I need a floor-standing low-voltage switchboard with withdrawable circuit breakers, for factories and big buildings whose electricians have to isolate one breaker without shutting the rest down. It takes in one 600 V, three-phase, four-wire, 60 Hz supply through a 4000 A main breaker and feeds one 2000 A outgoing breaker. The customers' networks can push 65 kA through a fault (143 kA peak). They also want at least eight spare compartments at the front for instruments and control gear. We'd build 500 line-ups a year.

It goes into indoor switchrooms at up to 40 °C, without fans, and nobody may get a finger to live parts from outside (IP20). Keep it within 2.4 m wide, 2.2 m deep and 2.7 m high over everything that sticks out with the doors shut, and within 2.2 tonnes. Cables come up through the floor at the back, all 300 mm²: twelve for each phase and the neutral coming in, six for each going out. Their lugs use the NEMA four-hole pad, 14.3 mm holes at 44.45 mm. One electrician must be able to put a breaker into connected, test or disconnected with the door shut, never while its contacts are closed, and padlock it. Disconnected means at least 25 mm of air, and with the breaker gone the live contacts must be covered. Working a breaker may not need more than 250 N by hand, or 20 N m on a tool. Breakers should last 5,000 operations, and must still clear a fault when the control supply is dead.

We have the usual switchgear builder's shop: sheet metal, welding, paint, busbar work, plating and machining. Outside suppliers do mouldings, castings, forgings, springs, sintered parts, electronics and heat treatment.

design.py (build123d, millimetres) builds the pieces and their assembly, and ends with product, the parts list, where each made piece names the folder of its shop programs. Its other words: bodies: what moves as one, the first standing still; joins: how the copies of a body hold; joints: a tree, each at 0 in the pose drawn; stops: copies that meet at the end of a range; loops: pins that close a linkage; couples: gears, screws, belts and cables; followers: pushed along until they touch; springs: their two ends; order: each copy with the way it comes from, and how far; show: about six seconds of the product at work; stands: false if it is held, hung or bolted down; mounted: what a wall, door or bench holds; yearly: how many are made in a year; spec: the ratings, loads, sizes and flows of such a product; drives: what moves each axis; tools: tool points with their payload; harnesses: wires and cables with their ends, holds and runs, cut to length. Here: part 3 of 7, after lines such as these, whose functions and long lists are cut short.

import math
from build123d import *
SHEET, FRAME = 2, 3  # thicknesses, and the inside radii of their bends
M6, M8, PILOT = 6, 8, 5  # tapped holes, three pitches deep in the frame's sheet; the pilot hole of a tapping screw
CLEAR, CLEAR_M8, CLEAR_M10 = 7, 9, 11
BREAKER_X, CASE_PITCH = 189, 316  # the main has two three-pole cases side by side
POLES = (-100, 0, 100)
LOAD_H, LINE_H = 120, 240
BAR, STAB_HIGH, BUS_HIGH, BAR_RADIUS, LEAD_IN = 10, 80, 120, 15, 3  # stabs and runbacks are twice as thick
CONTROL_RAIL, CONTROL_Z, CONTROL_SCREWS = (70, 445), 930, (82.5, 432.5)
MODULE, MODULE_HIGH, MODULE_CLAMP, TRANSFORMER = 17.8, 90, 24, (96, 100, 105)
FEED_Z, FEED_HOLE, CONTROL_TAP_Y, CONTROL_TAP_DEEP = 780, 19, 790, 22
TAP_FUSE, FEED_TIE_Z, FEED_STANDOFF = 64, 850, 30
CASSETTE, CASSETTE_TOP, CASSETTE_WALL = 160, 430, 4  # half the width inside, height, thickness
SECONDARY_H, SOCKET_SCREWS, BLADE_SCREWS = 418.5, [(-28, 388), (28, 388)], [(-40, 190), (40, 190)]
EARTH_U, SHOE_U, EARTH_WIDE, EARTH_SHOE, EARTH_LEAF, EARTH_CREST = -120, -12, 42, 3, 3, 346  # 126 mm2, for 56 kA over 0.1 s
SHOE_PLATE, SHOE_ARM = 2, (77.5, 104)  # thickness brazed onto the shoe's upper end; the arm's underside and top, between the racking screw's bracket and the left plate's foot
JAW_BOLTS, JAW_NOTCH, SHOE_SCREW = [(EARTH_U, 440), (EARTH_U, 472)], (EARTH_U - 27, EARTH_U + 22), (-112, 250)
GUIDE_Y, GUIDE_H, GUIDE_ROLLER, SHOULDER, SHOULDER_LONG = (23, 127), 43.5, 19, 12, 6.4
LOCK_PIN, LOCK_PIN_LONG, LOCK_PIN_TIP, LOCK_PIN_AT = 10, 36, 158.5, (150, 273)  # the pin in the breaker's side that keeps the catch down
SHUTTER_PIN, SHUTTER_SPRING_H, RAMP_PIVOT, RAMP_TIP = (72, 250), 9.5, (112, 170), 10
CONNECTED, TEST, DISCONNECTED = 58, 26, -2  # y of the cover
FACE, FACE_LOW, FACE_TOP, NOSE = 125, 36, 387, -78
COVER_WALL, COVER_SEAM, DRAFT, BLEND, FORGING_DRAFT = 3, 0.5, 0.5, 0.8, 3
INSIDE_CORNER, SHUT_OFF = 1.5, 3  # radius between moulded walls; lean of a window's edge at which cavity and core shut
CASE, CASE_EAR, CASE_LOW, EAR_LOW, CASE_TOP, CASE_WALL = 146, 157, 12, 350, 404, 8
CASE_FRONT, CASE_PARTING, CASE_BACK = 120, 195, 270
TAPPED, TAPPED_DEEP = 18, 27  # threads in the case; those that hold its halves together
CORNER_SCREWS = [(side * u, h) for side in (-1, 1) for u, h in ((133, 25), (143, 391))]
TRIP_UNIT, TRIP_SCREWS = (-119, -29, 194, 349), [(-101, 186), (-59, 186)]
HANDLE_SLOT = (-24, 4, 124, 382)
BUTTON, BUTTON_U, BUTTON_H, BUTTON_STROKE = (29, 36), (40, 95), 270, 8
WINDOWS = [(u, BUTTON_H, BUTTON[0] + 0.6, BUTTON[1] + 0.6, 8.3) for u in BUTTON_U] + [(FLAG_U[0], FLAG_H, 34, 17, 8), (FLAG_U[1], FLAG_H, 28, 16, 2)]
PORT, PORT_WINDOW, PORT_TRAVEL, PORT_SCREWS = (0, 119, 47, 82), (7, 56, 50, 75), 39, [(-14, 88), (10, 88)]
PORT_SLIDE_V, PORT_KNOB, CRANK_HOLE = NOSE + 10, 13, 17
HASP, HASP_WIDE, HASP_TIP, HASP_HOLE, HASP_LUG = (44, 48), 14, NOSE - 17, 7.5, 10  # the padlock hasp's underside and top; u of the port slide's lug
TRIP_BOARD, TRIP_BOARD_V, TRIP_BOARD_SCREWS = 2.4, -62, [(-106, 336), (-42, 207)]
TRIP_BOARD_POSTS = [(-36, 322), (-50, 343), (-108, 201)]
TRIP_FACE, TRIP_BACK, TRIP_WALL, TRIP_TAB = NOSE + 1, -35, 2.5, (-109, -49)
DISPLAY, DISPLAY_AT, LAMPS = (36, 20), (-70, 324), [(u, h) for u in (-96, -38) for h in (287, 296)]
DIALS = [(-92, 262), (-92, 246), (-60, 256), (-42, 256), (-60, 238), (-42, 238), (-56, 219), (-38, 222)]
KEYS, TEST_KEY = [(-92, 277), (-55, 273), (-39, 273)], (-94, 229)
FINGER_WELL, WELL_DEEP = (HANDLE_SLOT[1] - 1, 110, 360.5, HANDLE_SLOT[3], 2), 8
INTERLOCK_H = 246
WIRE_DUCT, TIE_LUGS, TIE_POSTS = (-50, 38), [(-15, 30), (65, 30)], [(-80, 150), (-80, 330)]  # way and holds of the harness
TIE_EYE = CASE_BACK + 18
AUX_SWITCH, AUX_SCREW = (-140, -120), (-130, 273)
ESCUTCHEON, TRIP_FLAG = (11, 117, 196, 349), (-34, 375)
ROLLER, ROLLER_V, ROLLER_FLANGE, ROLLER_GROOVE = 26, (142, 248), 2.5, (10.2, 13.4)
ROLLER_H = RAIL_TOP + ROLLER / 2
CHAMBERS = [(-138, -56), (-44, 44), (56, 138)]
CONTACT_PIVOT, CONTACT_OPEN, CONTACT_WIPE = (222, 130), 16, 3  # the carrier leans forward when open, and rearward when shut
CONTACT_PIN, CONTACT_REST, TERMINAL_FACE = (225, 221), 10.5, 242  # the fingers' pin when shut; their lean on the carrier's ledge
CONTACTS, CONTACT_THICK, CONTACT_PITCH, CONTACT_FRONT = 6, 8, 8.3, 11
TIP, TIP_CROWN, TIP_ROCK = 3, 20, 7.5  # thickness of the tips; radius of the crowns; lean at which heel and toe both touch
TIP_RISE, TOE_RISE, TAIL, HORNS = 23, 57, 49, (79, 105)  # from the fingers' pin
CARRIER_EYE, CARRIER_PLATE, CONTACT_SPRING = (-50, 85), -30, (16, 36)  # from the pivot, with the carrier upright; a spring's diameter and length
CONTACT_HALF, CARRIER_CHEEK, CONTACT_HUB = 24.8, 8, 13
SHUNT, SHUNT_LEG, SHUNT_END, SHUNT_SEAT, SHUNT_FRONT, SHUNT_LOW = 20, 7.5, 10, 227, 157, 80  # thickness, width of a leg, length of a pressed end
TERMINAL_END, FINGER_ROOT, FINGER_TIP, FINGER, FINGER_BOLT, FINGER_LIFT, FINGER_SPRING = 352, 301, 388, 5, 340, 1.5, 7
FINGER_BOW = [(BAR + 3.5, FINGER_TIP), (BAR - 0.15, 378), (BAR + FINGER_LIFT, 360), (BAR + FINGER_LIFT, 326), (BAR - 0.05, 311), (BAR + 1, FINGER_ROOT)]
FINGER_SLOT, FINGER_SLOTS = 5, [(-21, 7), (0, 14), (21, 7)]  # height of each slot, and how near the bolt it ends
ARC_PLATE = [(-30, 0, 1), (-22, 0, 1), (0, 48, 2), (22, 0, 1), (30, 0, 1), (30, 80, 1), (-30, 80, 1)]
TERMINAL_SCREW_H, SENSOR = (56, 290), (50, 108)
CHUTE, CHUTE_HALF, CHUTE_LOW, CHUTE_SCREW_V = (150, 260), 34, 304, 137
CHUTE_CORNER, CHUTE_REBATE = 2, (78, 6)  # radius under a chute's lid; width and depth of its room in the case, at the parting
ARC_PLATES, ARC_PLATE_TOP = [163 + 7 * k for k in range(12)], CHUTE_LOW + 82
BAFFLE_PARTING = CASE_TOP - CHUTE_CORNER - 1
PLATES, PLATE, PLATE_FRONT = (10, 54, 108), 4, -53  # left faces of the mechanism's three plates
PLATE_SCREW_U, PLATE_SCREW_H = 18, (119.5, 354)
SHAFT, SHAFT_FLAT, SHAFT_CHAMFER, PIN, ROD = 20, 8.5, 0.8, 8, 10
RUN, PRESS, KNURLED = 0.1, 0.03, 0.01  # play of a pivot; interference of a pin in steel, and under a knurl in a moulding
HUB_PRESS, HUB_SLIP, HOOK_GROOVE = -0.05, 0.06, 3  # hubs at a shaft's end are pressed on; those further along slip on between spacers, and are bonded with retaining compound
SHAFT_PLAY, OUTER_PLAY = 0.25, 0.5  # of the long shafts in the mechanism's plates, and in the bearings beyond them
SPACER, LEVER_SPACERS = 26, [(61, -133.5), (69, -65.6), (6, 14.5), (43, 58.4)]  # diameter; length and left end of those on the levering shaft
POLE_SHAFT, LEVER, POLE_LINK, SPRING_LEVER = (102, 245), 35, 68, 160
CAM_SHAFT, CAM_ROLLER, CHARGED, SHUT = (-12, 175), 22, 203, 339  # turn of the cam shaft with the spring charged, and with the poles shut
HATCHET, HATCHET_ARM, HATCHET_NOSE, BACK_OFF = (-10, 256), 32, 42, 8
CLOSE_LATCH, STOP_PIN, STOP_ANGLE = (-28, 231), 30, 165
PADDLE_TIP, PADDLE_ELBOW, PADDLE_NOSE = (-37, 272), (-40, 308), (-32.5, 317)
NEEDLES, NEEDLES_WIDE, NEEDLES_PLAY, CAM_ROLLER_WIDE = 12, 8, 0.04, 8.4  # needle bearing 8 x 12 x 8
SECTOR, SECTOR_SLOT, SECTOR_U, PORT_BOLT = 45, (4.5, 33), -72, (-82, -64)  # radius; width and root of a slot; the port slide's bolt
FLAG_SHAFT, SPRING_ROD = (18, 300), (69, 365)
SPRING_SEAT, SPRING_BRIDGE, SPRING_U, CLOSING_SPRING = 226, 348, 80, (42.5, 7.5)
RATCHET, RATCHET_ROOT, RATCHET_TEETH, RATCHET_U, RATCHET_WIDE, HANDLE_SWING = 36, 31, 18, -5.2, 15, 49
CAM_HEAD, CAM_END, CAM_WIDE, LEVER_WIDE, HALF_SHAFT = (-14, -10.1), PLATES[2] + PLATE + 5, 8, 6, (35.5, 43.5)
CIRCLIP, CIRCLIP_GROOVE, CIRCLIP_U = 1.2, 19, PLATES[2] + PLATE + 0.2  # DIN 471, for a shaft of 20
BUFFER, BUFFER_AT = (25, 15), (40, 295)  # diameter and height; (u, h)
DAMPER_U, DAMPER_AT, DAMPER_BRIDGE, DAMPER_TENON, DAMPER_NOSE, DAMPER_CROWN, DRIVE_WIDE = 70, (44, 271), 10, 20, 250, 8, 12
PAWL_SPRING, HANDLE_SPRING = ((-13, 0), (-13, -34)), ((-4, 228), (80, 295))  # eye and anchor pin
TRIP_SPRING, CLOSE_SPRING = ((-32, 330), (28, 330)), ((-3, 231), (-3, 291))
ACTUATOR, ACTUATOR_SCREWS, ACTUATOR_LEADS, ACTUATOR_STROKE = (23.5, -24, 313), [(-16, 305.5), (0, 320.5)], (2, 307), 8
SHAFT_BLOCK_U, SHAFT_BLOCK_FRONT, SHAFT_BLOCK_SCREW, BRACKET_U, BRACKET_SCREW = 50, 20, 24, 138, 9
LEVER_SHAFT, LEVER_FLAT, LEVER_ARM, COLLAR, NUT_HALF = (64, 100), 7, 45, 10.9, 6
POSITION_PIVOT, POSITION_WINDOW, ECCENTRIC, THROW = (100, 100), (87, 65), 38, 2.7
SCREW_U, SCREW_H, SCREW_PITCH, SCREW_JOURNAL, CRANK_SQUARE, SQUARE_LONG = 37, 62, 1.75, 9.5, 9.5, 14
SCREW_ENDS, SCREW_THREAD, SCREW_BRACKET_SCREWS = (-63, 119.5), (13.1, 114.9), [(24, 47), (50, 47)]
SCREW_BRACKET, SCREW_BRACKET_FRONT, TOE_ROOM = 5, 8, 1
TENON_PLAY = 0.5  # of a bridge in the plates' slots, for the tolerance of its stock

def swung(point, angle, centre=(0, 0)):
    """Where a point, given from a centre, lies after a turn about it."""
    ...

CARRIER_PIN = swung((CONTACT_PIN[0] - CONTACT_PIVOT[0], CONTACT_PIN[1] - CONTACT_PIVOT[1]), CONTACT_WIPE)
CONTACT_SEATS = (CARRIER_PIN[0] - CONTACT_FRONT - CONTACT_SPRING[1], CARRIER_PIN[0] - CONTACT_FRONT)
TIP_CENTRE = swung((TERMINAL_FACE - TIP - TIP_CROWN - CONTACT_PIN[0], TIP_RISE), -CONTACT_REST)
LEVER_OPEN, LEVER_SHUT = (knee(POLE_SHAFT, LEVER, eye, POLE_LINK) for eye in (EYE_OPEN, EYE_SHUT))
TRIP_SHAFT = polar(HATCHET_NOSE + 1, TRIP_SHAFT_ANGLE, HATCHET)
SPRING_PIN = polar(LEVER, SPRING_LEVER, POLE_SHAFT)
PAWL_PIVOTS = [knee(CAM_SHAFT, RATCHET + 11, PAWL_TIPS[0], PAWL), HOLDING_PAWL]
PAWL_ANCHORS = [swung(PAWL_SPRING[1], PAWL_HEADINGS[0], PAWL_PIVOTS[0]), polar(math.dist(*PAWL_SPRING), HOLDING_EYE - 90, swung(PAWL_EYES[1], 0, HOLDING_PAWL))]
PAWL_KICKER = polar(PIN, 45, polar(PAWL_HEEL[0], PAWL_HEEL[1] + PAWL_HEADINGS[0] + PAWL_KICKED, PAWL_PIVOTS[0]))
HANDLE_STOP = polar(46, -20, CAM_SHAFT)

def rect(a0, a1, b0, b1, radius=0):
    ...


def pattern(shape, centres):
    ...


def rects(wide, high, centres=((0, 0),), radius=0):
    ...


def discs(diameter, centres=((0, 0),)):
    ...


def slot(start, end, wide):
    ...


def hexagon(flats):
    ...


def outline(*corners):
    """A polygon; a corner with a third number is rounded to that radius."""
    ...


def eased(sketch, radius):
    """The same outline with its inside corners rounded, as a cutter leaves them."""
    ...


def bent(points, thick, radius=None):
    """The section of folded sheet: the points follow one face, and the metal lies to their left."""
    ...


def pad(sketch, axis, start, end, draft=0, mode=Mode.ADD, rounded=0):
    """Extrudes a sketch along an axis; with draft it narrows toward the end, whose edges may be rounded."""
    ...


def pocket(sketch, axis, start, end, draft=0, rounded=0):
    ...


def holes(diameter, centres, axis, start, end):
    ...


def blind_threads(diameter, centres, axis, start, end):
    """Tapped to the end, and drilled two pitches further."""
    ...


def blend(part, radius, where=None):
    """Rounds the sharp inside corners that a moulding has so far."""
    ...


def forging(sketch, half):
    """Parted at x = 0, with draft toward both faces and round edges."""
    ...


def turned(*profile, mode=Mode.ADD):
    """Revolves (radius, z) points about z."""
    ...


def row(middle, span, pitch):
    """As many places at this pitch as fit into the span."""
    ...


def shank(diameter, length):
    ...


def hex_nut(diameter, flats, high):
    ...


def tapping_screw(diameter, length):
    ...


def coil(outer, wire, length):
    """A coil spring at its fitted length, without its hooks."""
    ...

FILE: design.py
# ======== Control power. z points out of the cell's back wall; a unit's z = 0 lies on the rail's lips.


def make_control_rail():
    # Top-hat rail 35 x 7.5 to IEC 60715
    left, right = CONTROL_RAIL
    with BuildPart() as part:
        pad(bent([(-17.5, 6.5), (-13.5, 6.5), (-13.5, 0), (13.5, 0), (13.5, 6.5), (17.5, 6.5)], 1, 0.8), "x", left, right)
        pocket(pattern(slot((-4.85, 0), (4.85, 0), 5.3), [(x, 0) for x in row((left + right) / 2, right - left - 25, 25)]), "z", 0, 1)
    return part.part


def make_tap_fuse():
    """Screws into the bar, so that no wire is without a fuse."""
    with BuildPart() as part:
        pad(hexagon(17), "z", 0, 8)
        turned((0, 8), (10, 8), (10, TAP_FUSE - 8), (7, TAP_FUSE), (0, TAP_FUSE))
        shank(M6, 16)
    return part.part


def make_feed_standoff():
    """Its bridge takes a wire tie."""
    stem = CLEAR / 2 - RUN
    with BuildPart() as part:
        turned((0, -8), (2, -8), (stem + 0.6, -FRAME), (stem, -FRAME), (stem, 0), (9, 0), (9, 2), (0, 2))
        pad(rect(-7, 7, 2, FEED_STANDOFF) - rect(-4, 4, FEED_STANDOFF - 7, FEED_STANDOFF - 3), "y", -3, 3)
    return part.part


def make_short_screw():
    return tapping_screw(4.8, 9.5)


def rail_foot(wide):
    """Hook and catch for the top-hat rail."""
    pad(rect(-30, 30, -5, 0) - rect(-17.7, 17.7, -1.2, 0) - outline((-16, 0), (-16, -2), (-17.7, -5), (17.7, -5), (16, -2), (16, 0)), "x", -wide / 2, wide / 2)


def modular_unit(poles, nose):
    half, clamps = MODULE_HIGH / 2, row(0, (poles - 0.5) * MODULE, MODULE)
    pad(rect(-half, half, 0, 44) + rect(-22.5, 22.5, 44, nose), "x", -poles * MODULE / 2, poles * MODULE / 2)
    rail_foot(poles * MODULE)
    for side in (-1, 1):
        pocket(rects(8, 9, [(x, MODULE_CLAMP) for x in clamps]), "y", side * half, side * (half - 2))
        holes(7, [(x, side * (half - 10)) for x in clamps], "z", 36, 44)


def make_fuse_holder():
    with BuildPart() as part:
        modular_unit(2, 60)
        pad(rects(14, 40, [(-MODULE / 2, 0), (MODULE / 2, 0)], 2), "z", 60, 66)  # fuse carriers
    return part.part


def make_control_breaker():
    with BuildPart() as part:
        modular_unit(2, 64)
        pad(rects(32, 8, [(0, 8)], 2), "z", 64, 74)  # toggle
    return part.part


def make_control_supply():
    with BuildPart() as part:
        modular_unit(3, 60)
        pocket(rects(1.5, 10, [(x, 9) for x in row(0, 44, 4)]), "y", MODULE_HIGH / 2 - 2, MODULE_HIGH / 2)  # vents
    return part.part


def make_control_transformer():
    wide, high, deep = TRANSFORMER
    with BuildPart() as part:
        pad(rects(wide, 80), "z", 0, 20)
        rail_foot(wide)
        pad(rects(wide, 82), "z", 20, deep - 28)  # core
        pad(rects(62, 48, radius=8), "z", deep - 28, deep)  # winding
        pad(rect(-45, 45, 41, high / 2) + rect(18, 36, -41, -high / 2), "z", MODULE_CLAMP - 8, MODULE_CLAMP + 12)  # terminals
    return part.part


def make_earth_terminal():
    with BuildPart() as part:
        pad(outline((-30, 0), (30, 0), (30, 32), (18, 42), (-18, 42), (-30, 32)), "x", -3.1, 3.1)
        rail_foot(6.2)
    return part.part


def make_feed_bushing():
    bore, neck = 4.7, FEED_HOLE / 2
    with BuildPart() as part:
        turned((bore, 4), (neck + 1.5, 4), (neck + 2, 0), (neck, 0), (neck, -SHEET), (neck + 0.5, -SHEET), (neck - 1, -10), (bore, -10))
    return part.part


# ======== Breaker: case and covers


def case_outline(inset=0, hood=False, abutting=False):
    """A hoist's yoke hooks under the ears; an abutting outline follows the case on its left."""
    half, ear, low, step, top, r = CASE - inset, CASE_EAR - inset, CASE_LOW + inset, EAR_LOW + inset, CASE_TOP - inset, 5 - inset
    right = [(half, low, r), (half, step, 2), (ear, step, r), (ear, top, r)]
    if hood:
        right += [(131 - inset, top, 2), (131 - inset, CASSETTE_TOP - 2 - inset, r)]
    left = [(-u, h, radius) for u, h, radius in reversed(right)]
    if abutting:
        seam, under = COVER_SEAM + inset - CASE_PITCH, EAR_LOW - COVER_SEAM - inset
        left = [(seam + CASE_EAR, top, r), (seam + CASE_EAR, under, 2 + inset), (seam + CASE, under, r), (seam + CASE, low, r)]
    return outline(*right, *left)


def chute_mouths():
    return rects(2 * CHUTE_HALF + 2, 30, [(u, CASE_TOP) for u in POLES])


def chute_rebates():
    wide, deep = CHUTE_REBATE
    return rects(wide, 2 * deep, [(u, CASE_TOP) for u in POLES], deep - 1)


def pole_chambers():
    """As they lie at the parting, round the bosses of the corner screws and the ledges that keep the arc plates in."""
    top = CASE_TOP - CASE_WALL
    rooms = Sketch() + [rect(u0, u1, CASE_LOW + CASE_WALL, top) for u0, u1 in CHAMBERS] + [rect(side * POLES[2], side * (CASE_EAR - CASE_WALL), EAR_LOW + CASE_WALL, top) for side in (-1, 1)]
    ledges = rects(17, 3, [(u + side * 36, CHUTE_LOW - 2.3) for u in POLES for side in (-1, 1)])
    walls = case_outline() - [eased(room, 1) for room in (rooms - discs(16, CORNER_SCREWS) - ledges).faces()]
    return case_outline() - eased(walls, CASE_WALL / 2 + 1)


def case_half(face, floor, chute_end):
    """Three pole chambers, open at the parting, with mouths for the arc chutes and a duct for the sensors' leads."""
    pad(case_outline(), "y", CASE_PARTING, face, DRAFT)
    pocket(pole_chambers(), "y", CASE_PARTING, floor, DRAFT, CASE_WALL / 2)
    pad(discs(25, [WIRE_DUCT]), "y", floor, CASE_PARTING, DRAFT)
    pad(rects(24, 16, [(-130, ROLLER_H), (130, ROLLER_H)], 4), "y", floor, floor + math.copysign(22, CASE_PARTING - floor), DRAFT)  # for the rollers' screws
    pocket(discs(15, [WIRE_DUCT]), "y", CASE_PARTING, face, DRAFT)
    pocket(chute_mouths(), "y", CASE_PARTING, chute_end, DRAFT)
    pocket(chute_rebates(), "y", CASE_PARTING, chute_end + math.copysign(CHUTE_CORNER, chute_end - CASE_PARTING), SHUT_OFF)


def roller_seats(roller_v):
    for side in (-1, 1):
        holes(ROLLER + 8, [(roller_v, ROLLER_H)], "x", side * CASE_EAR, side * (CASE - 1))


def roller_threads(roller_v):
    for side in (-1, 1):
        blind_threads(M8, [(roller_v, ROLLER_H)], "x", side * (CASE - 1), side * (CASE - 1 - TAPPED))


def case_back_moulding():
    floor = CASE_BACK - CASE_WALL
    with BuildPart() as part:
        case_half(CASE_BACK, floor, CHUTE[1] + 0.3)
        roller_seats(ROLLER_V[1])
        pad(rects(16, 20, [(u, 26) for u, _ in (SHUTTER_PIN, SHOE_SCREW)], 3), "y", floor, SHUTTER_PIN[1] - 10, DRAFT)
        pad(rects(14, 5, TIE_LUGS, 1), "y", CASE_BACK, CASE_BACK + 26, 1)
        pocket(rects(2 * BAR + 0.5, STAB_HIGH + 0.5, [(u, h) for u in POLES for h in (LOAD_H, LINE_H)]), "y", floor, CASE_BACK, 1)
        holes(CLEAR_M8, [(u, h) for u in POLES for h in TERMINAL_SCREW_H], "y", floor, CASE_BACK)
        pocket(discs(8, CORNER_SCREWS), "y", CASE_PARTING, CASE_BACK, DRAFT)
    return part.part


def make_case_back():
    with BuildPart() as part:
        add(case_back_moulding())
        roller_threads(ROLLER_V[1])
        holes(PIN - KNURLED, [SHUTTER_PIN], "z", CASE_LOW, 32)
        blind_threads(4, [SHOE_SCREW], "z", CASE_LOW, CASE_LOW + 15)
        for u, h in TIE_LUGS:
            holes(5, [(u, TIE_EYE)], "z", h - 3, h + 3)
    return part.part


def front_threads():
    """Where the mechanism, the bearings and the accessories are screwed to the case."""
    tapped = [(u + PLATE_SCREW_U, h) for u in PLATES for h in PLATE_SCREW_H] + SCREW_BRACKET_SCREWS + SOCKET_SCREWS + [AUX_SCREW, BUFFER_AT]
    for side in (-1, 1):
        tapped += [(side * SHAFT_BLOCK_U, POLE_SHAFT[1] + up * SHAFT_BLOCK_SCREW) for up in (1, -1)]
        tapped += [(side * (BRACKET_U - PLATE_SCREW_U), LEVER_SHAFT[1] + up * BRACKET_SCREW) for up in (1, -1)]
    return tapped


def case_front_moulding():
    floor, (shaft_v, shaft_h) = CASE_FRONT + CASE_WALL, POLE_SHAFT
    with BuildPart() as part:
        case_half(CASE_FRONT, floor, CHUTE[0] - 0.3)
        roller_seats(ROLLER_V[0])
        pad(discs(14, front_threads()), "y", floor, floor + TAPPED, 1)
        pad(rects(28, 16, [(side * 128, LOCK_PIN_AT[1]) for side in (-1, 1)], 4), "y", floor, LOCK_PIN_AT[0] + 11, DRAFT)
        for side in (-1, 1):
            pocket(discs(LOCK_PIN - 0.4, [LOCK_PIN_AT]), "x", side * CASE, side * (LOCK_PIN_TIP - LOCK_PIN_LONG - 4), DRAFT)
        pad(rects(10, 12, [(u, h + 6) for u, h in SOCKET_SCREWS]), "y", floor, floor + TAPPED, 1)
        pad(rects(14, 24, [(u, CASE_TOP - 15) for u in POLES], 3), "y", floor, CHUTE_SCREW_V + 8, 1)
        pad(rects(12, 18, [(side * SHAFT_BLOCK_U, shaft_h) for side in (-1, 1)]), "y", CASE_FRONT, shaft_v + (SHAFT + OUTER_PLAY) / 2, 1)  # saddles behind the pole shaft
        pad(discs(10, TIE_POSTS), "y", CASE_FRONT, CASE_FRONT - 42, 1)
        pocket(rects(12, 44, [(u, 211) for u in POLES], 3), "y", floor, CASE_FRONT, 1)  # for the links
        for face in (CASE_FRONT, CASE_PARTING):
            pocket(discs(5, CORNER_SCREWS), "y", face, (CASE_FRONT + CASE_PARTING) / 2, DRAFT)
    return part.part


def make_case_front():
    with BuildPart() as part:
        add(case_front_moulding())
        roller_threads(ROLLER_V[0])
        for side in (-1, 1):
            holes(LOCK_PIN - KNURLED, [LOCK_PIN_AT], "x", side * CASE, side * (LOCK_PIN_TIP - LOCK_PIN_LONG - 4))
        blind_threads(M6, front_threads() + CORNER_SCREWS, "y", CASE_FRONT, CASE_FRONT + TAPPED)
        blind_threads(M6, CORNER_SCREWS, "y", CASE_PARTING, CASE_PARTING - TAPPED_DEEP)
        blind_threads(M6, [(u, CHUTE_SCREW_V) for u in POLES], "z", CASE_TOP, CASE_TOP - TAPPED)
    return part.part


def shaft_notch(shaft):
    (v, h), half = shaft, SHAFT / 2 + 1.5
    mouth = half + (CASE_FRONT - v + half) * math.tan(math.radians(SHUT_OFF))
    return outline((CASE_FRONT, h - mouth), (CASE_FRONT, h + mouth), (v - half, h + half, SHAFT / 2), (v - half, h - half, SHAFT / 2))


def cover_shell(blank):
    pad(case_outline(0, not blank, blank), "y", CASE_FRONT, 0, DRAFT, rounded=2)
    pocket(case_outline(COVER_WALL, not blank, blank), "y", CASE_FRONT, COVER_WALL, DRAFT, BLEND)
    pad(discs(20, CORNER_SCREWS), "y", COVER_WALL, 6 + COVER_WALL, 1)
    pocket(discs(14, CORNER_SCREWS), "y", 0, 6, 1)
    holes(CLEAR, CORNER_SCREWS, "y", 0, 6 + COVER_WALL)
    pocket(shaft_notch(LEVER_SHAFT), "x", -CASE_PITCH, CASE_PITCH)
    pocket(shaft_notch(POLE_SHAFT), "x", 0, -CASE_PITCH if blank else CASE_PITCH)


def shoe_notch():
    half, deep = EARTH_WIDE / 2 + 1, CASE_FRONT - PLATE - EARTH_SHOE - 1.5
    return Pos(SHOE_U, 0) * outline((-half - 1, CASE_FRONT), (-half, deep), (half, deep), (half + 1, CASE_FRONT))


def face_windows():
    return Sketch() + [rects(wide, high, [(u, h)], radius) for u, h, wide, high, radius in WINDOWS]

def make_breaker_cover():
    inside, root = NOSE + COVER_WALL, 1.4
    left, right, low, top = HANDLE_SLOT
    with BuildPart() as part:
        cover_shell(blank=False)
        pocket(shoe_notch(), "z", 0, FACE_LOW)
        pad(rect(-FACE - root, FACE + root, FACE_LOW - root, FACE_TOP + root, 9), "y", 0, NOSE, 1)
        fillet(part.faces().sort_by(Axis.Y)[0].edges(), 2)
        shoulder = part.faces().filter_by(Axis.Y).sort_by(Axis.Y)[1]
        fillet(shoulder.inner_wires().sort_by(SortBy.LENGTH)[-1].edges(), INSIDE_CORNER)
        pocket(rect(-FACE + 1.6, FACE - 1.6, FACE_LOW + 1.6, FACE_TOP - 1.6, 6), "y", COVER_WALL, inside, 1, BLEND)
        pad(rect(right, 113, 358, FACE_TOP - 1), "y", inside, inside + 8, 1)  # the finger well beside the handle
        pocket(rect(*FINGER_WELL), "y", NOSE, NOSE + WELL_DEEP, 1, INSIDE_CORNER)
        pocket(rects(22, 11, [(27, 368)], 2) + rects(6, 11, [(102, 368)], 1), "y", NOSE, inside + 8)  # windows for a counter and a key lock's flag
        pocket(discs(13, [(64, 370)]), "y", NOSE + 8, NOSE + 9)  # knock-out for a key lock
        pad(rects(BUTTON[0] + 5, BUTTON[1] + 5, [(u, BUTTON_H) for u in BUTTON_U], 10.5), "y", inside, PLATE_FRONT - BUTTON_STROKE - 2, DRAFT)
        pocket(face_windows(), "y", PLATE_FRONT - BUTTON_STROKE, NOSE, DRAFT)
        pocket(rect(*TRIP_UNIT, 3) + rect(left, right, low, top - 0.5, 1.5) + rect(*PORT_WINDOW, 2), "y", NOSE, inside)
        pocket(rect(HASP_LUG - HASP_WIDE / 2 - 1, PORT_WINDOW[1] + 1, HASP[1] - 0.2, HASP[1] + 4) + rects(HASP_WIDE + 1, 5, [(SCREW_U, sum(HASP) / 2)]), "y", NOSE, inside)  # for the slide's lug and the hasp
        pocket(rect(*ESCUTCHEON, 2), "y", NOSE, NOSE + 1)
        pocket(rect(*PORT, 1) + rect(-119, -31, 45, 170, 3) + rect(-118, -54, 358, 379, 2), "y", NOSE, NOSE + 0.5)  # port surround and label seats
        holes(5, [(POSITION_WINDOW[0], h) for h in row(POSITION_WINDOW[1], 17, 8.5)], "y", NOSE, inside)
        holes(5.3, TRIP_SCREWS, "y", NOSE, inside)
        holes(10, [TRIP_FLAG], "y", NOSE, inside)
        pad(rect(7, 62, INTERLOCK_H - 9, INTERLOCK_H - 7), "y", inside, inside + 6.8, 1)  # guides the interlock's arm
        pad(discs(11, PORT_SCREWS), "y", inside, inside + 6.9, 1)
        pad(discs(7, PORT_SCREWS), "y", inside, inside + 8.7)
        holes(3.8, PORT_SCREWS, "y", inside - 1.4, inside + 8.7)
    return part.part


def make_blank_cover():
    with BuildPart() as part:
        cover_shell(blank=True)
        pad(rect(2 - CASE, 5.2 - CASE, CASE_LOW + 1.5, FACE_LOW + 4), "y", COVER_WALL, CASE_FRONT, DRAFT)  # bears on the case beside the screw
    return part.part


def make_escutcheon():
    left, right, low, top = ESCUTCHEON
    with BuildPart() as part:
        pad(rect(left + 0.2, right - 0.2, low + 0.2, top - 0.2, 2) - face_windows(), "y", 0, 1)
    return part.part


def make_button():
    flange, tip, level = PLATE_FRONT - BUTTON_STROKE, PADDLE_TIP[0] - 5, PADDLE_TIP[1] + 0.5 - BUTTON_H
    with BuildPart() as part:
        pad(rects(BUTTON[0] + 5, BUTTON[1] + 17, [(0, -6)], 6), "y", flange, flange - 2)  # its tongue bars the port slide
        pad(rects(*BUTTON, radius=8), "y", flange - 2, NOSE - 1, DRAFT, rounded=BLEND)
        pocket(rects(BUTTON[0] - 5, BUTTON[1] - 5, radius=5.5), "y", flange, NOSE + 1.5, DRAFT, BLEND)
        pad(rects(25, 2, [(0, level)]), "y", NOSE + 1.5, tip, DRAFT)  # a ribbed blade pushes the paddle
        pad(rects(1.5, 9, [(-9, level), (9, level)]), "y", NOSE + 1.5, tip - 5, DRAFT)
        pocket(rects(11, 6, [(0, level)]), "y", tip, tip - 6, 2)  # clears the hatchet
    return part.part


def make_trip_plug():
    """Blanks the hole for a pop-out trip indicator."""
    with BuildPart() as part:
        turned((0, 1.6), (5, 1.4), (6, 0.5), (6, 0), (4.9, 0), (4.9, -COVER_WALL), (5.4, -COVER_WALL - 0.1), (4.6, -6), (3.9, -6), (3.9, 0), (0, 0))
        for side in (-1, 1):  # two barbed legs are left
            pocket(rect(-6, 6, side * 2.5, side * 6), "z", -6, 0)
            pocket(rect(-4.1, 4.1, -7, 0), "y", side * 6, 0, 2)
    return part.part


def key_faces(play=0):
    return rects(12 + play, 6 + play, KEYS, 2.5) + rects(9 + play, 9 + play, [TEST_KEY], 2)


def behind_tab():
    """The land behind the trip unit's tab, as (u, v); it widens toward the parting."""
    (left, right), front = TRIP_TAB, NOSE + COVER_WALL + TRIP_WALL
    lean = (TRIP_BACK - front) * math.tan(math.radians(SHUT_OFF))
    return outline((left, front), (right, front), (right + lean, TRIP_BACK), (left - lean, TRIP_BACK))


def make_trip_unit_housing():
    (left, right, low, top), face, back, wall, seat = TRIP_UNIT, TRIP_FACE, TRIP_BACK, TRIP_WALL, NOSE + COVER_WALL
    with BuildPart() as part:
        pad(rect(left, right, low - 0.5, low + 1.5), "y", seat + wall, back, DRAFT)  # drafts the wall behind the tab
        pad(behind_tab(), "z", low - wall, low + wall, mode=Mode.INTERSECT)
        pad(rect(left, right, low, top, 3), "y", back, face, DRAFT)
        pad(rect(*TRIP_TAB, low - 15, low + 2, 1.5), "y", seat, seat + wall)
        pad(discs(10, TRIP_SCREWS), "y", seat, NOSE + 12, 1)
        pocket(rect(left + wall, right - wall, low + wall, top - wall, 1.5), "y", back, face + wall, DRAFT, BLEND)
        pad(discs(9, TRIP_BOARD_SCREWS) + discs(9, DIALS), "y", face + wall, TRIP_BOARD_V - 4, 1)
        pad(discs(8.6, TRIP_BOARD_SCREWS), "y", TRIP_BOARD_V - 4, TRIP_BOARD_V, 1)
        pad(discs(3, TRIP_BOARD_POSTS), "y", face + wall, TRIP_BOARD_V, 1)  # bear the push of the plugs
        holes(3.8, TRIP_SCREWS, "y", NOSE, NOSE + 12)
        pocket(discs(3.9, TRIP_BOARD_SCREWS), "y", TRIP_BOARD_V, face + wall, DRAFT)
        pocket(rects(*DISPLAY, [DISPLAY_AT], 1) + key_faces(0.4) + discs(3, LAMPS), "y", face, face + wall)
        pocket(rects(8, 64, [(-111, 246)], 1), "y", face, face + 1.2)  # rating plug's lid
        pocket(discs(6.5, DIALS), "y", face, TRIP_BOARD_V - 4, 5)  # wells that lead a screwdriver to the dials
    return part.part


def make_keypad():
    """Four keys on a web that stands on the board by four posts; a peg behind each key presses its switch."""
    seat, (u, h) = TRIP_FACE + TRIP_WALL, TEST_KEY
    with BuildPart() as part:
        pad(outline((-107, h - 7, 2), (u + 7, h - 7, 2), (u + 7, h + 7, 2), (-99, h + 7, 2), (-99, 268, 2), (-32.3, 268, 2), (-32.3, 283, 2), (-107, 283, 2)), "y", seat, seat + 1.2)
        pad(key_faces(), "y", seat, NOSE, 1)
        pad(discs(4.5, [*KEYS, TEST_KEY]), "y", seat + 1.2, TRIP_BOARD_V - 5.2, 2)
        pad(discs(3.5, [(-104, 226), (-104, 280), (-72, 275), (-36, 280.5)]), "y", seat + 1.2, TRIP_BOARD_V, 2)
    return part.part


def make_trip_unit_board():
    left, right, low, top = TRIP_UNIT
    with BuildPart() as part:
        pad(rect(left + 4, right - 4, low + 4, top - 4, 2), "z", 0, TRIP_BOARD)
        holes(5.3, TRIP_BOARD_SCREWS, "z", 0, TRIP_BOARD)
    return part.part


def make_port_slide():
    """Its hole comes before the racking screw only while the red button is pressed, and its arm then keeps the button in, so that a closed breaker can't be racked.
    Part of the way there its lug lies over the hasp: a padlock through both keeps the breaker tripped and the crank out."""
    ((first, h), last), thick, top, low = PORT_SCREWS, 1.5, LEVER_SHAFT[1] + 0.75, HASP[1] + 0.4
    with BuildPart() as part:
        pad(rect(PORT_BOLT[0] - 4, SCREW_U + 7, low + 2 * thick + RUN, h + 8, 2), "y", 0, thick)
        pad(bent([(12.2, INTERLOCK_H), (0, INTERLOCK_H), (0, h)], thick), "x", 8, 22)
        pad(bent([(LEVER_SHAFT[0] - SECTOR_SLOT[1] - 2 - PORT_SLIDE_V, top), (0, top), (0, h)], thick), "x", *PORT_BOLT)
        pad(bent([(HASP_TIP - PORT_SLIDE_V, low), (thick, low), (thick, h)], thick), "x", HASP_LUG - HASP_WIDE / 2, HASP_LUG + HASP_WIDE / 2)
        holes(HASP_HOLE, [(HASP_LUG, HASP_TIP + HASP_WIDE / 2 - PORT_SLIDE_V)], "z", low, low + thick)
        pocket(slot((first - PORT_TRAVEL, h), last, 7.2), "y", 0, thick)
        pocket(discs(PIN + RUN, [(PORT_KNOB, SCREW_H)]) + discs(CRANK_HOLE, [(SCREW_U - PORT_TRAVEL, SCREW_H)]), "y", 0, thick)
    return part.part


def make_lock_hasp():
    """Reaches from the racking screw's bracket out through the port, so that the cover can't be taken off past a padlock."""
    left, right = SCREW_U - HASP_WIDE / 2, SCREW_U + HASP_WIDE / 2
    with BuildPart() as part:
        pad(outline((left, HASP_TIP, 5), (right, HASP_TIP, 5), (right, SCREW_BRACKET_FRONT), (left, SCREW_BRACKET_FRONT)), "z", *HASP)
        holes(HASP_HOLE, [(SCREW_U, HASP_TIP + HASP_WIDE / 2)], "z", *HASP)
    return part.part


def make_case_tie():
    # Ties the main's two cases together under their rear screws
    with BuildPart() as part:
        pad(rect(120, CASE_PITCH - 120, CASE_LOW + 1, CASE_TOP - 1, 4), "y", 0, PLATE)
        pocket(rects(62, LINE_H - LOAD_H + 116, [(u, (LOAD_H + LINE_H) / 2) for u in (POLES[2], CASE_PITCH + POLES[0])], 12), "y", 0, PLATE)  # clears the sensors and the clusters
        holes(CLEAR, [(u + CASE_PITCH * (u < 0), h) for u, h in CORNER_SCREWS], "y", 0, PLATE)
    return part.part


def shoe_end(foot):
    """The shoe's upper end, which passes over the racking screw's bracket to the foot of the left plate."""
    left, right, (low, top), u, h = SHOE_U - EARTH_WIDE / 2, SHOE_U + EARTH_WIDE / 2, SHOE_ARM, PLATES[0] + PLATE_SCREW_U, PLATE_SCREW_H[0]
    return outline((left, foot), (right, foot), (right, low, 2), (u + 18, low, 8), (u + 18, h + 9, 4), (u - 9, h + 9, 4), (u - 9, top, 3), (left, top, 8))


def shoe_blank():
    face, sole, half, tip = CASE_FRONT - PLATE - EARTH_SHOE, CASE_LOW - EARTH_SHOE, EARTH_WIDE / 2, EARTH_CREST - DISCONNECTED + 6
    left, right, u, h = SHOE_U - half, SHOE_U + half, PLATES[0] + PLATE_SCREW_U, PLATE_SCREW_H[0]
    with BuildPart() as part:
        pad(bent([(face, 60), (face, sole), (134, sole)], EARTH_SHOE), "x", left, right)
        pad(outline((left, 134), (right, 134), (right, 154, 20), (EARTH_U + half + 7, 240, 10), (EARTH_U + half + 7, 262, 4), (EARTH_U + half, 269, 4), (EARTH_U + half, tip, 1), (EARTH_U - half, tip, 1), (EARTH_U - half, 226, 20)), "z", sole, CASE_LOW)
        pad(shoe_end(60), "y", face, face + EARTH_SHOE)
        holes(CLEAR, [(u, h)], "y", face, CASE_FRONT)
    return part.part


def make_earth_shoe():
    # Earths the mechanism: from the foot of its left plate, down and under the case to the jaw
    with BuildPart() as part:
        add(shoe_blank())
        holes(4.5, [SHOE_SCREW], "z", 0, CASE_LOW)
        with Locations((*SHOE_SCREW, CASE_LOW - EARTH_SHOE)):
            Cone(4.5, 0, 4.5, align=(Align.CENTER, Align.CENTER, Align.MIN), mode=Mode.SUBTRACT)
    return part.part


def make_shoe_plate():
    """Silver-brazed onto the shoe's upper end, which has no room to be as wide as the rest."""
    face = CASE_FRONT - PLATE - EARTH_SHOE
    with BuildPart() as part:
        pad(shoe_end(62), "y", face - SHOE_PLATE, face)
        holes(CLEAR, [(PLATES[0] + PLATE_SCREW_U, PLATE_SCREW_H[0])], "y", face - SHOE_PLATE, face)
    return part.part


def make_shoe_screw():
    with BuildPart() as part:
        shank(4, 16)
        turned((0, 0), (4.48, 0), (2, -2.48), (0, -2.48))
        pocket(hexagon(2.5), "z", -1.8, 0)
    return part.part


def make_secondary_socket():
    # Its sprung contacts take a tongue that stands 1.2 aside either way, and its mouth is flared
    with BuildPart() as part:
        pad(rect(-55, 55, CASE_TOP, SECONDARY_H + 5.5, 2), "y", CASE_FRONT - 52, CASE_FRONT)
        pad(rect(-38, 38, 381, CASE_TOP + 2, 2), "y", CASE_FRONT - PLATE, CASE_FRONT)
        pocket(rects(102.4, 6.4, [(0, SECONDARY_H)]), "y", CASE_FRONT - 47, CASE_FRONT)
        pocket(rects(105.4, 9.4, [(0, SECONDARY_H)]), "y", CASE_FRONT, CASE_FRONT - 6, 15)
        holes(CLEAR, SOCKET_SCREWS, "y", CASE_FRONT - PLATE, CASE_FRONT)
    return part.part


def make_auxiliary_switch():
    # Signals the poles' position
    v, h = POLE_SHAFT
    with BuildPart() as part:
        pad(rect(v - 20, CASE_FRONT, h - 18, h + 18, 2) + rect(CASE_FRONT - PLATE, CASE_FRONT, h, AUX_SCREW[1] + 8), "x", *AUX_SWITCH)
        holes(12.1, [POLE_SHAFT], "x", *AUX_SWITCH)
        holes(CLEAR, [AUX_SCREW], "y", CASE_FRONT - PLATE, CASE_FRONT)
    return part.part


def make_auxiliary_rotor():
    # Its knurled stub is pressed into the pole shaft
    with BuildPart() as part:
        pad(discs(12), "z", AUX_SWITCH[0], POLES[0] - 18)
        pad(discs(6), "z", POLES[0] - 18, POLES[0] - 9)
    return part.part


def make_breaker_roller():
    # Its groove keeps the rail from spreading
    bore, tread, rim, (near, far) = SHOULDER / 2 + RUN, ROLLER / 2, ROLLER / 2 + ROLLER_FLANGE, ROLLER_GROOVE
    with BuildPart() as part:
        turned((bore, 0.2), (rim, 0.2), (rim, near), (tread, near), (tread, far), (rim, far), (rim, 14.6), (9.5, 14.6), (9.5, 6.2), (bore, 6.2))
    return part.part


# ======== Breaker: poles


def terminal_blade(level):
    """Milled all round behind the case's wall, with a loose hole for the finger cluster's bolt."""
    pocket(rect(-30, 30, 0, CASE_TOP) - rects(2 * BAR, STAB_HIGH, [(0, level)]), "y", CASE_BACK - CASE_WALL, TERMINAL_END)
    holes(CLEAR_M8, [(FINGER_BOLT, level)], "x", -BAR, BAR)


def load_terminal_forging():
    seat, low, high, (pivot_v, pivot_h) = CASE_BACK - CASE_WALL + 1.5, LOAD_H - STAB_HIGH / 2 - 2, LOAD_H + STAB_HIGH / 2 + 2, CONTACT_PIVOT
    front, foot, nose, pad_low = seat - 23.5, TERMINAL_SCREW_H[0] - 12, pivot_v - CONTACT_HUB, SHUNT_LOW - 4
    hub = [(nose, pivot_h + CONTACT_HUB, 12.5), (nose, pivot_h - CONTACT_HUB, 12.5), (SHUNT_SEAT - 2.5, pivot_h - CONTACT_HUB, 2.5)]
    relief = [(front - 2, pad_low, 4), (front - 2, ROLLER_H + 12, 5), (seat - 4, ROLLER_H + 12, 4)]  # clears the boss of a roller's screw
    with BuildPart() as part:
        forging(outline((front, foot, 4), (seat, foot, 4), (seat, low, 4), (TERMINAL_END, low, 4), (TERMINAL_END, high, 4), (front + 12, high, 6), (front, pivot_h, 6), (front - 8, SHUNT_LOW, 8), (front, pad_low - 10, 8)), BAR + 1)
        forging(outline(*hub, (SHUNT_SEAT - 2.5, pad_low, 4), *relief, (seat - 4, pivot_h + CONTACT_HUB, 4)), CONTACT_HALF + 1)
    return part.part


def make_load_terminal():
    wall = CASE_BACK - CASE_WALL
    with BuildPart() as part:
        add(load_terminal_forging())
        pad(rect(0, TERMINAL_END + 1, 0, CASE_TOP), "x", -CONTACT_HALF, CONTACT_HALF, mode=Mode.INTERSECT)  # sides of the hub
        pocket(rect(-30, 30, 0, CONTACT_PIVOT[1] - CONTACT_HUB - 1), "y", SHUNT_SEAT, CONTACT_PIVOT[0])  # seat of the shunt
        terminal_blade(LOAD_H)
        holes(12 + RUN, [CONTACT_PIVOT], "x", -CONTACT_HALF, CONTACT_HALF)
        holes(M8, [(0, TERMINAL_SCREW_H[0])], "y", wall - 22, wall)
    return part.part


def line_terminal_forging():
    wall, face, low = CASE_BACK - CASE_WALL, TERMINAL_FACE, LINE_H - STAB_HIGH / 2
    with BuildPart() as part:
        forging(rect(face - 2.5, wall + 2.5, low - 3, CHUTE_LOW - 3, 4), CONTACT_HALF + 1)
        forging(rect(face + 3, TERMINAL_END, low - 2, low + STAB_HIGH + 2, 4), BAR + 1)
        forging(rect(face + 3, face + 11.5, LINE_H, CHUTE_LOW + 36, 4), 15)  # the runner that leads the arc's root up behind the last plate
    return part.part


def make_line_terminal():
    with BuildPart() as part:
        add(line_terminal_forging())
        pocket(rect(-30, 30, 0, CASE_TOP), "y", TERMINAL_FACE, CONTACT_PIVOT[0])
        terminal_blade(LINE_H)
        holes(M8, [(0, TERMINAL_SCREW_H[1])], "y", TERMINAL_FACE, CASE_BACK - CASE_WALL)
    return part.part


def contact_outline(horn):
    """A finger about its pin, at rest. Its tail is longer than the arm of its heel, so that the loop of a fault current presses the heel on."""
    seat = [(*swung((TIP_CROWN - TIP, h), TIP_ROCK - CONTACT_REST, TIP_CENTRE), 12) for h in (-9, TOE_RISE - TIP_RISE + 9)]
    top = [(*swung((v, horn), -CONTACT_REST), 4) for v in (-1, -14)]
    rebate, end = SHUNT_END - CONTACT_FRONT, -TAIL - SHUNT  # its leg of the shunt is brazed in here
    tail = [(-CONTACT_FRONT, -TAIL), (rebate, -TAIL), (rebate, end), (rebate + 8, end, 4), (rebate + 12, -TAIL, 20)]
    return [*tail, (CONTACT_FRONT + 1, -10, 40), *seat, *top, (-CONTACT_FRONT, TIP_RISE + 14, 12)]


def contact_finger(horn):
    with BuildPart() as part:
        pad(outline(*contact_outline(horn)) - discs(PIN + RUN), "x", -CONTACT_THICK / 2, CONTACT_THICK / 2)
    return part.part


def make_moving_contact():
    return contact_finger(HORNS[0])


def make_arcing_contact():
    """The two middle fingers have horns that lead the arc in between the chute's plates."""
    return contact_finger(HORNS[1])


def make_finger_tip():
    """It rocks on two crowns: the toe touches first and parts last, and takes the arc; the heel carries the current."""
    seat, toe = TIP_CROWN - TIP, TOE_RISE - TIP_RISE
    with BuildPart() as part:
        pad((discs(2 * TIP_CROWN, [(0, 0), (0, toe)]) + rect(seat, seat + TIP / 2, 0, toe)) & rect(seat, 2 * TIP_CROWN, -6, toe + 6), "x", -CONTACT_THICK / 2, CONTACT_THICK / 2)
    return part.part


def make_contact_tip():
    with BuildPart() as part:
        pad(rects(49, 14, radius=1), "z", 0, TIP)
    return part.part


def make_contact_shunt():
    """One pressed foot, and for each finger a leg of loose foils, which rolls as the pole moves; drawn with the pole open."""
    (v, h), half = CARRIER_PIN, ((CONTACTS - 1) * CONTACT_PITCH + SHUNT_LEG) / 2
    end = swung((v - CONTACT_FRONT, h - TAIL), CONTACT_OPEN, CONTACT_PIVOT)
    shoulder = (SHUNT_FRONT, end[1] - (end[0] - SHUNT_FRONT) * math.tan(math.radians(CONTACT_OPEN)))
    with BuildPart() as part:
        for u in row(0, 2 * CONTACT_HALF, CONTACT_PITCH):
            pad(bent([end, shoulder, (SHUNT_FRONT, SHUNT_LOW), (SHUNT_SEAT, SHUNT_LOW)], SHUNT), "x", u - SHUNT_LEG / 2, u + SHUNT_LEG / 2)
        pad(rect(SHUNT_SEAT - SHUNT_END, SHUNT_SEAT, SHUNT_LOW, SHUNT_LOW + SHUNT), "x", -half, half)
    return part.part


def make_shunt_end():
    """The shunt's moving part: a leg's pressed end, which is brazed to its finger on 225 mm2."""
    with BuildPart() as part:
        pad(rect(-CONTACT_FRONT, SHUNT_END - CONTACT_FRONT, -TAIL - SHUNT, -TAIL), "x", -SHUNT_LEG / 2, SHUNT_LEG / 2)
    return part.part


def contact_springs():
    """One behind the tips of each two fingers."""
    return [(u, CARRIER_PIN[1] + TIP_RISE) for u in row(0, (CONTACTS - 1) * CONTACT_PITCH, 2 * CONTACT_PITCH)]


def spring_well():
    return rects(53, 20, [(0, CARRIER_PIN[1] + TIP_RISE)], 9.5)


def carrier_moulding():
    (eye_v, eye_h), (_, pin_h), (seat, ledge), plate = CARRIER_EYE, CARRIER_PIN, CONTACT_SEATS, CARRIER_PLATE
    inside, half, well = CONTACT_HALF + 0.1, CONTACT_HALF + CARRIER_CHEEK, [(0, pin_h + TIP_RISE)]
    with BuildPart() as part:
        pad(rect(-half, half, pin_h - TAIL + 2, pin_h + TIP_RISE + 16, 2), "y", plate, plate - 8, 1)
        pad(rects(7, 22, [(-7.6, eye_h), (7.6, eye_h)]), "y", plate - 8, eye_v - 10, DRAFT)
        pad(rects(61, 28, well, 13), "y", plate - 8, seat - 6, 1)
        blend(part, INSIDE_CORNER)
        for side in (-1, 1):
            pad(rect(side * inside, side * half, -16, pin_h + 14), "y", plate, 13, DRAFT)
        pad(rects(2 * half - 4, 8, [(0, pin_h - TAIL + 8)]), "y", plate, ledge, 1)  # the fingers' tails rest on it
        blend(part, INSIDE_CORNER, lambda edge: abs(edge.center().X) < inside + 1 and edge.center().Y < ledge - 1)
        pocket(spring_well(), "y", plate, seat, 1, INSIDE_CORNER)
        pad(discs(10, contact_springs()), "y", seat, seat + 16, 2)
    return part.part


def make_contact_carrier():
    with BuildPart() as part:
        add(carrier_moulding())
        holes(12 - KNURLED, [(0, 0)], "x", -40, 40)
        holes(PIN - KNURLED, [CARRIER_EYE, CARRIER_PIN], "x", -40, 40)
    return part.part


def make_contact_spring():
    """160 N on each tip; at 143 kA peak a sixth of the current pushes a tip off with 156 N, and its loop presses it on with 110 N."""
    return coil(CONTACT_SPRING[0], 2.8, CONTACT_SPRING[1])


def make_contact_spring_light():
    """80 N on each tip, where two poles share a phase and the fault's forces are a quarter."""
    return coil(CONTACT_SPRING[0], 2.4, CONTACT_SPRING[1])


def make_arc_chute():
    (front, back), wall, seat = CHUTE, 5, ARC_PLATE_TOP
    with BuildPart() as part:
        pad(rect(-40, 40, CHUTE_SCREW_V - 10, back + 6, 4), "z", CASE_TOP, CASE_TOP + 5, 2)
        pad(rect(-CHUTE_HALF, CHUTE_HALF, front, back, 3), "z", CASE_TOP, CHUTE_LOW, DRAFT)
        blend(part, CHUTE_CORNER)
        pad(discs(12, [(0, CHUTE_SCREW_V)]), "z", CASE_TOP, CASE_TOP - 0.5)  # seat on the case's drafted top
        pocket(rect(wall - CHUTE_HALF, CHUTE_HALF - wall, front + wall, back - wall, 3.5), "z", CHUTE_LOW, CASE_TOP, DRAFT, CHUTE_CORNER)
        pocket(rects(61.5, 3.5, [(0, v) for v in ARC_PLATES]), "z", CHUTE_LOW, seat - 3, DRAFT)
        pocket(rects(60, 1.9, [(0, v) for v in ARC_PLATES]), "z", seat - 3, seat)  # grips the plates
        pocket(rects(48, 4.5, [(0, v) for v in ARC_PLATES[1::2]], 1), "z", CASE_TOP, CASE_TOP + 5, 3)
        holes(CLEAR, [(0, CHUTE_SCREW_V)], "z", CASE_TOP - 1, CASE_TOP + 5)
    return part.part


def make_arc_baffle():
    """A slotted tray between the plates and the chute's lid, whose vents lie out of line with its slots: the gas is cooled and turned twice."""
    (front, back), inset, wall = CHUTE, 6.2, 3
    half, floor = CHUTE_HALF - inset, ARC_PLATE_TOP + 2 * wall
    tray = rect(-half, half, front + inset, back - inset, 4)
    with BuildPart() as part:
        pad(tray, "z", BAFFLE_PARTING, ARC_PLATE_TOP, 1)
        pad(tray, "z", BAFFLE_PARTING, CASE_TOP, 1, rounded=CHUTE_CORNER)
        pocket(rect(wall - half, half - wall, front + inset + wall, back - inset - wall, 2), "z", CASE_TOP, floor, 1, INSIDE_CORNER)
        pocket(rects(21, 2.5, [(u, (a + b) / 2) for a, b in zip(ARC_PLATES, ARC_PLATES[1:]) for u in (-12, 12)]), "z", floor, ARC_PLATE_TOP, 1)
    return part.part


def make_arc_plate():
    with BuildPart() as part:
        pad(outline(*ARC_PLATE), "y", -1, 1)
    return part.part


def make_finger_comb():
    """Four fingers that bridge from the terminal to one side of a stab, on a crest at each end; their tips flare as a lead-in.
    A pair hangs on one sprung bolt, and rocks on the terminal to follow a stab that stands up to 2 mm aside."""
    with BuildPart() as part:
        pad(bent(FINGER_BOW, FINGER), "z", -STAB_HIGH / 2, STAB_HIGH / 2)
        for way in (-1, 1):
            pocket(Sketch() + [slot((FINGER_BOLT + way * end, h), (FINGER_BOLT + way * 55, h), FINGER_SLOT) for h, end in FINGER_SLOTS], "x", 0, 3 * BAR)
        holes(PIN + 0.4, [(FINGER_BOLT, 0)], "x", BAR, 2 * BAR)
    return part.part


def make_finger_bolt():
    """z = 0 is the seat of its shoulder, whose length sets the springs' load."""
    grip = 2 * (BAR + FINGER_LIFT + FINGER) + FINGER_SPRING
    with BuildPart() as part:
        turned((0, 0), (PIN / 2, 0), (PIN / 2, grip), (6.5, grip), (6.5, grip + 5.5), (0, grip + 5.5))
        pocket(hexagon(4), "z", grip + 2.5, grip + 5.5)
        shank(M6, 11)
    return part.part


def make_finger_nut():
    with BuildPart() as part:
        add(hex_nut(M6, 10, 7))
        pad(discs(14) - discs(M6), "z", 0, 1.1)
    return part.part


def make_finger_spring():
    """A pack of disc springs, as fitted: 690 N, which is 75 N on each finger's tip."""
    return coil(20, 5.9, FINGER_SPRING)


def make_current_sensor():
    with BuildPart() as part:
        pad(rects(*SENSOR, radius=12) - rects(2 * BAR + 0.6, STAB_HIGH + 0.6), "y", CASE_BACK, FINGER_ROOT - 0.3)
    return part.part


# ======== Breaker: mechanism. Flat pieces lie in (v, h) about their pivot, and z runs across the breaker.


def about(centre, *points):
    return [(point[0] - centre[0], point[1] - centre[1], *point[2:]) for point in points]


def flatted(play, flat=SHAFT_FLAT):
    """The section of a shaft with a driving flat, or of a bore for it."""
    return discs(SHAFT + play) - rect(flat + play / 2, SHAFT, -SHAFT, SHAFT)


def make_mechanism_plate():
    """All three plates are alike; each uses some of the holes. The toe backs the racking screw's bracket once its thrust has sprung it; the bridges bear on the tops of their slots. A notch in the rear edge lets the earth shoe past."""
    back, toe = CASE_FRONT - 2 * PLATE, SCREW_BRACKET_FRONT - TOE_ROOM
    tenons = [(30, LEVER_WIDE, (CAM_SHAFT[0], SPRING_BRIDGE + LEVER_WIDE / 2)), (DAMPER_TENON, DAMPER_BRIDGE, DAMPER_AT)]
    with BuildPart() as part:
        pad(outline((PLATE_FRONT, 145, 8), (-10, 50, 8), (toe, 50, 2), (toe, 80, 3), (back - SHOE_PLATE - 1, 80), (back - SHOE_PLATE - 1, SHOE_ARM[1] + 1), (back, SHOE_ARM[1] + 1), (back, 380), (0, 380, 8), (PLATE_FRONT, 355, 8)), "x", 0, PLATE)
        for h in PLATE_SCREW_H:
            pad(bent([(PLATE_SCREW_U + 10, CASE_FRONT), (0, CASE_FRONT), (0, back - 1)], PLATE), "z", h - 14, h + 14)
        holes(CLEAR, [(PLATE_SCREW_U, h) for h in PLATE_SCREW_H], "y", back, CASE_FRONT)
        pocket(slot(POLE_SHAFT, (CASE_FRONT, POLE_SHAFT[1]), SHAFT + SHAFT_PLAY) + [rects(wide + TENON_PLAY, thick + TENON_PLAY, [(v, h - TENON_PLAY / 2)]) for wide, thick, (v, h) in tenons], "x", 0, PLATE)
        holes(24 - PRESS, [CAM_SHAFT], "x", 0, PLATE)
        holes(SHAFT + SHAFT_PLAY, [LEVER_SHAFT], "x", 0, PLATE)
        holes(NEEDLES - PRESS, [TRIP_SHAFT], "x", 0, PLATE)
        holes(PIN, [HATCHET, FLAG_SHAFT], "x", 0, PLATE)
        holes(PIN - PRESS, [CLOSE_LATCH, SPRING_ROD, PAWL_KICKER, PAWL_PIVOTS[1], PAWL_ANCHORS[1], HANDLE_STOP, HANDLE_SPRING[1], TRIP_SPRING[1], CLOSE_SPRING[1], POSITION_PIVOT], "x", 0, PLATE)
        pocket(discs(4.5, ACTUATOR_SCREWS) + discs(CLEAR, [ACTUATOR_LEADS]), "x", 0, PLATE)
        holes(11, [LEVER_OPEN, SPRING_PIN], "x", 0, PLATE)  # pins are driven through these
    return part.part


def make_cam_shaft():
    with BuildPart() as part:
        turned((0, CAM_HEAD[0]), (13, CAM_HEAD[0]), (13, CAM_HEAD[1]), (SHAFT / 2, CAM_HEAD[1]), (SHAFT / 2, CAM_END - 1.5), (SHAFT / 2 - 0.6, CAM_END), (0, CAM_END))
        pocket(discs(SHAFT + 1) - discs(CIRCLIP_GROOVE), "z", CIRCLIP_U - RUN, CIRCLIP_U + CIRCLIP)
        pocket(rect(SHAFT_FLAT, SHAFT, -SHAFT, SHAFT), "z", RATCHET_U, CAM_END)
    return part.part


def shaft_spacer(length):
    """Keeps a hub from creeping along its shaft."""
    with BuildPart() as part:
        pad(discs(SPACER) - discs(SHAFT + HUB_SLIP), "z", 0, length)
    return part.part


def make_spacer_5():
    return shaft_spacer(5)


def make_spacer_6():
    return shaft_spacer(6)


def make_spacer_8():
    return shaft_spacer(8)


def make_spacer_9():
    return shaft_spacer(9)


def make_spacer_22():
    return shaft_spacer(22)


def make_spacer_43():
    return shaft_spacer(43)


def make_spacer_61():
    return shaft_spacer(61)


def make_spacer_69():
    return shaft_spacer(69)
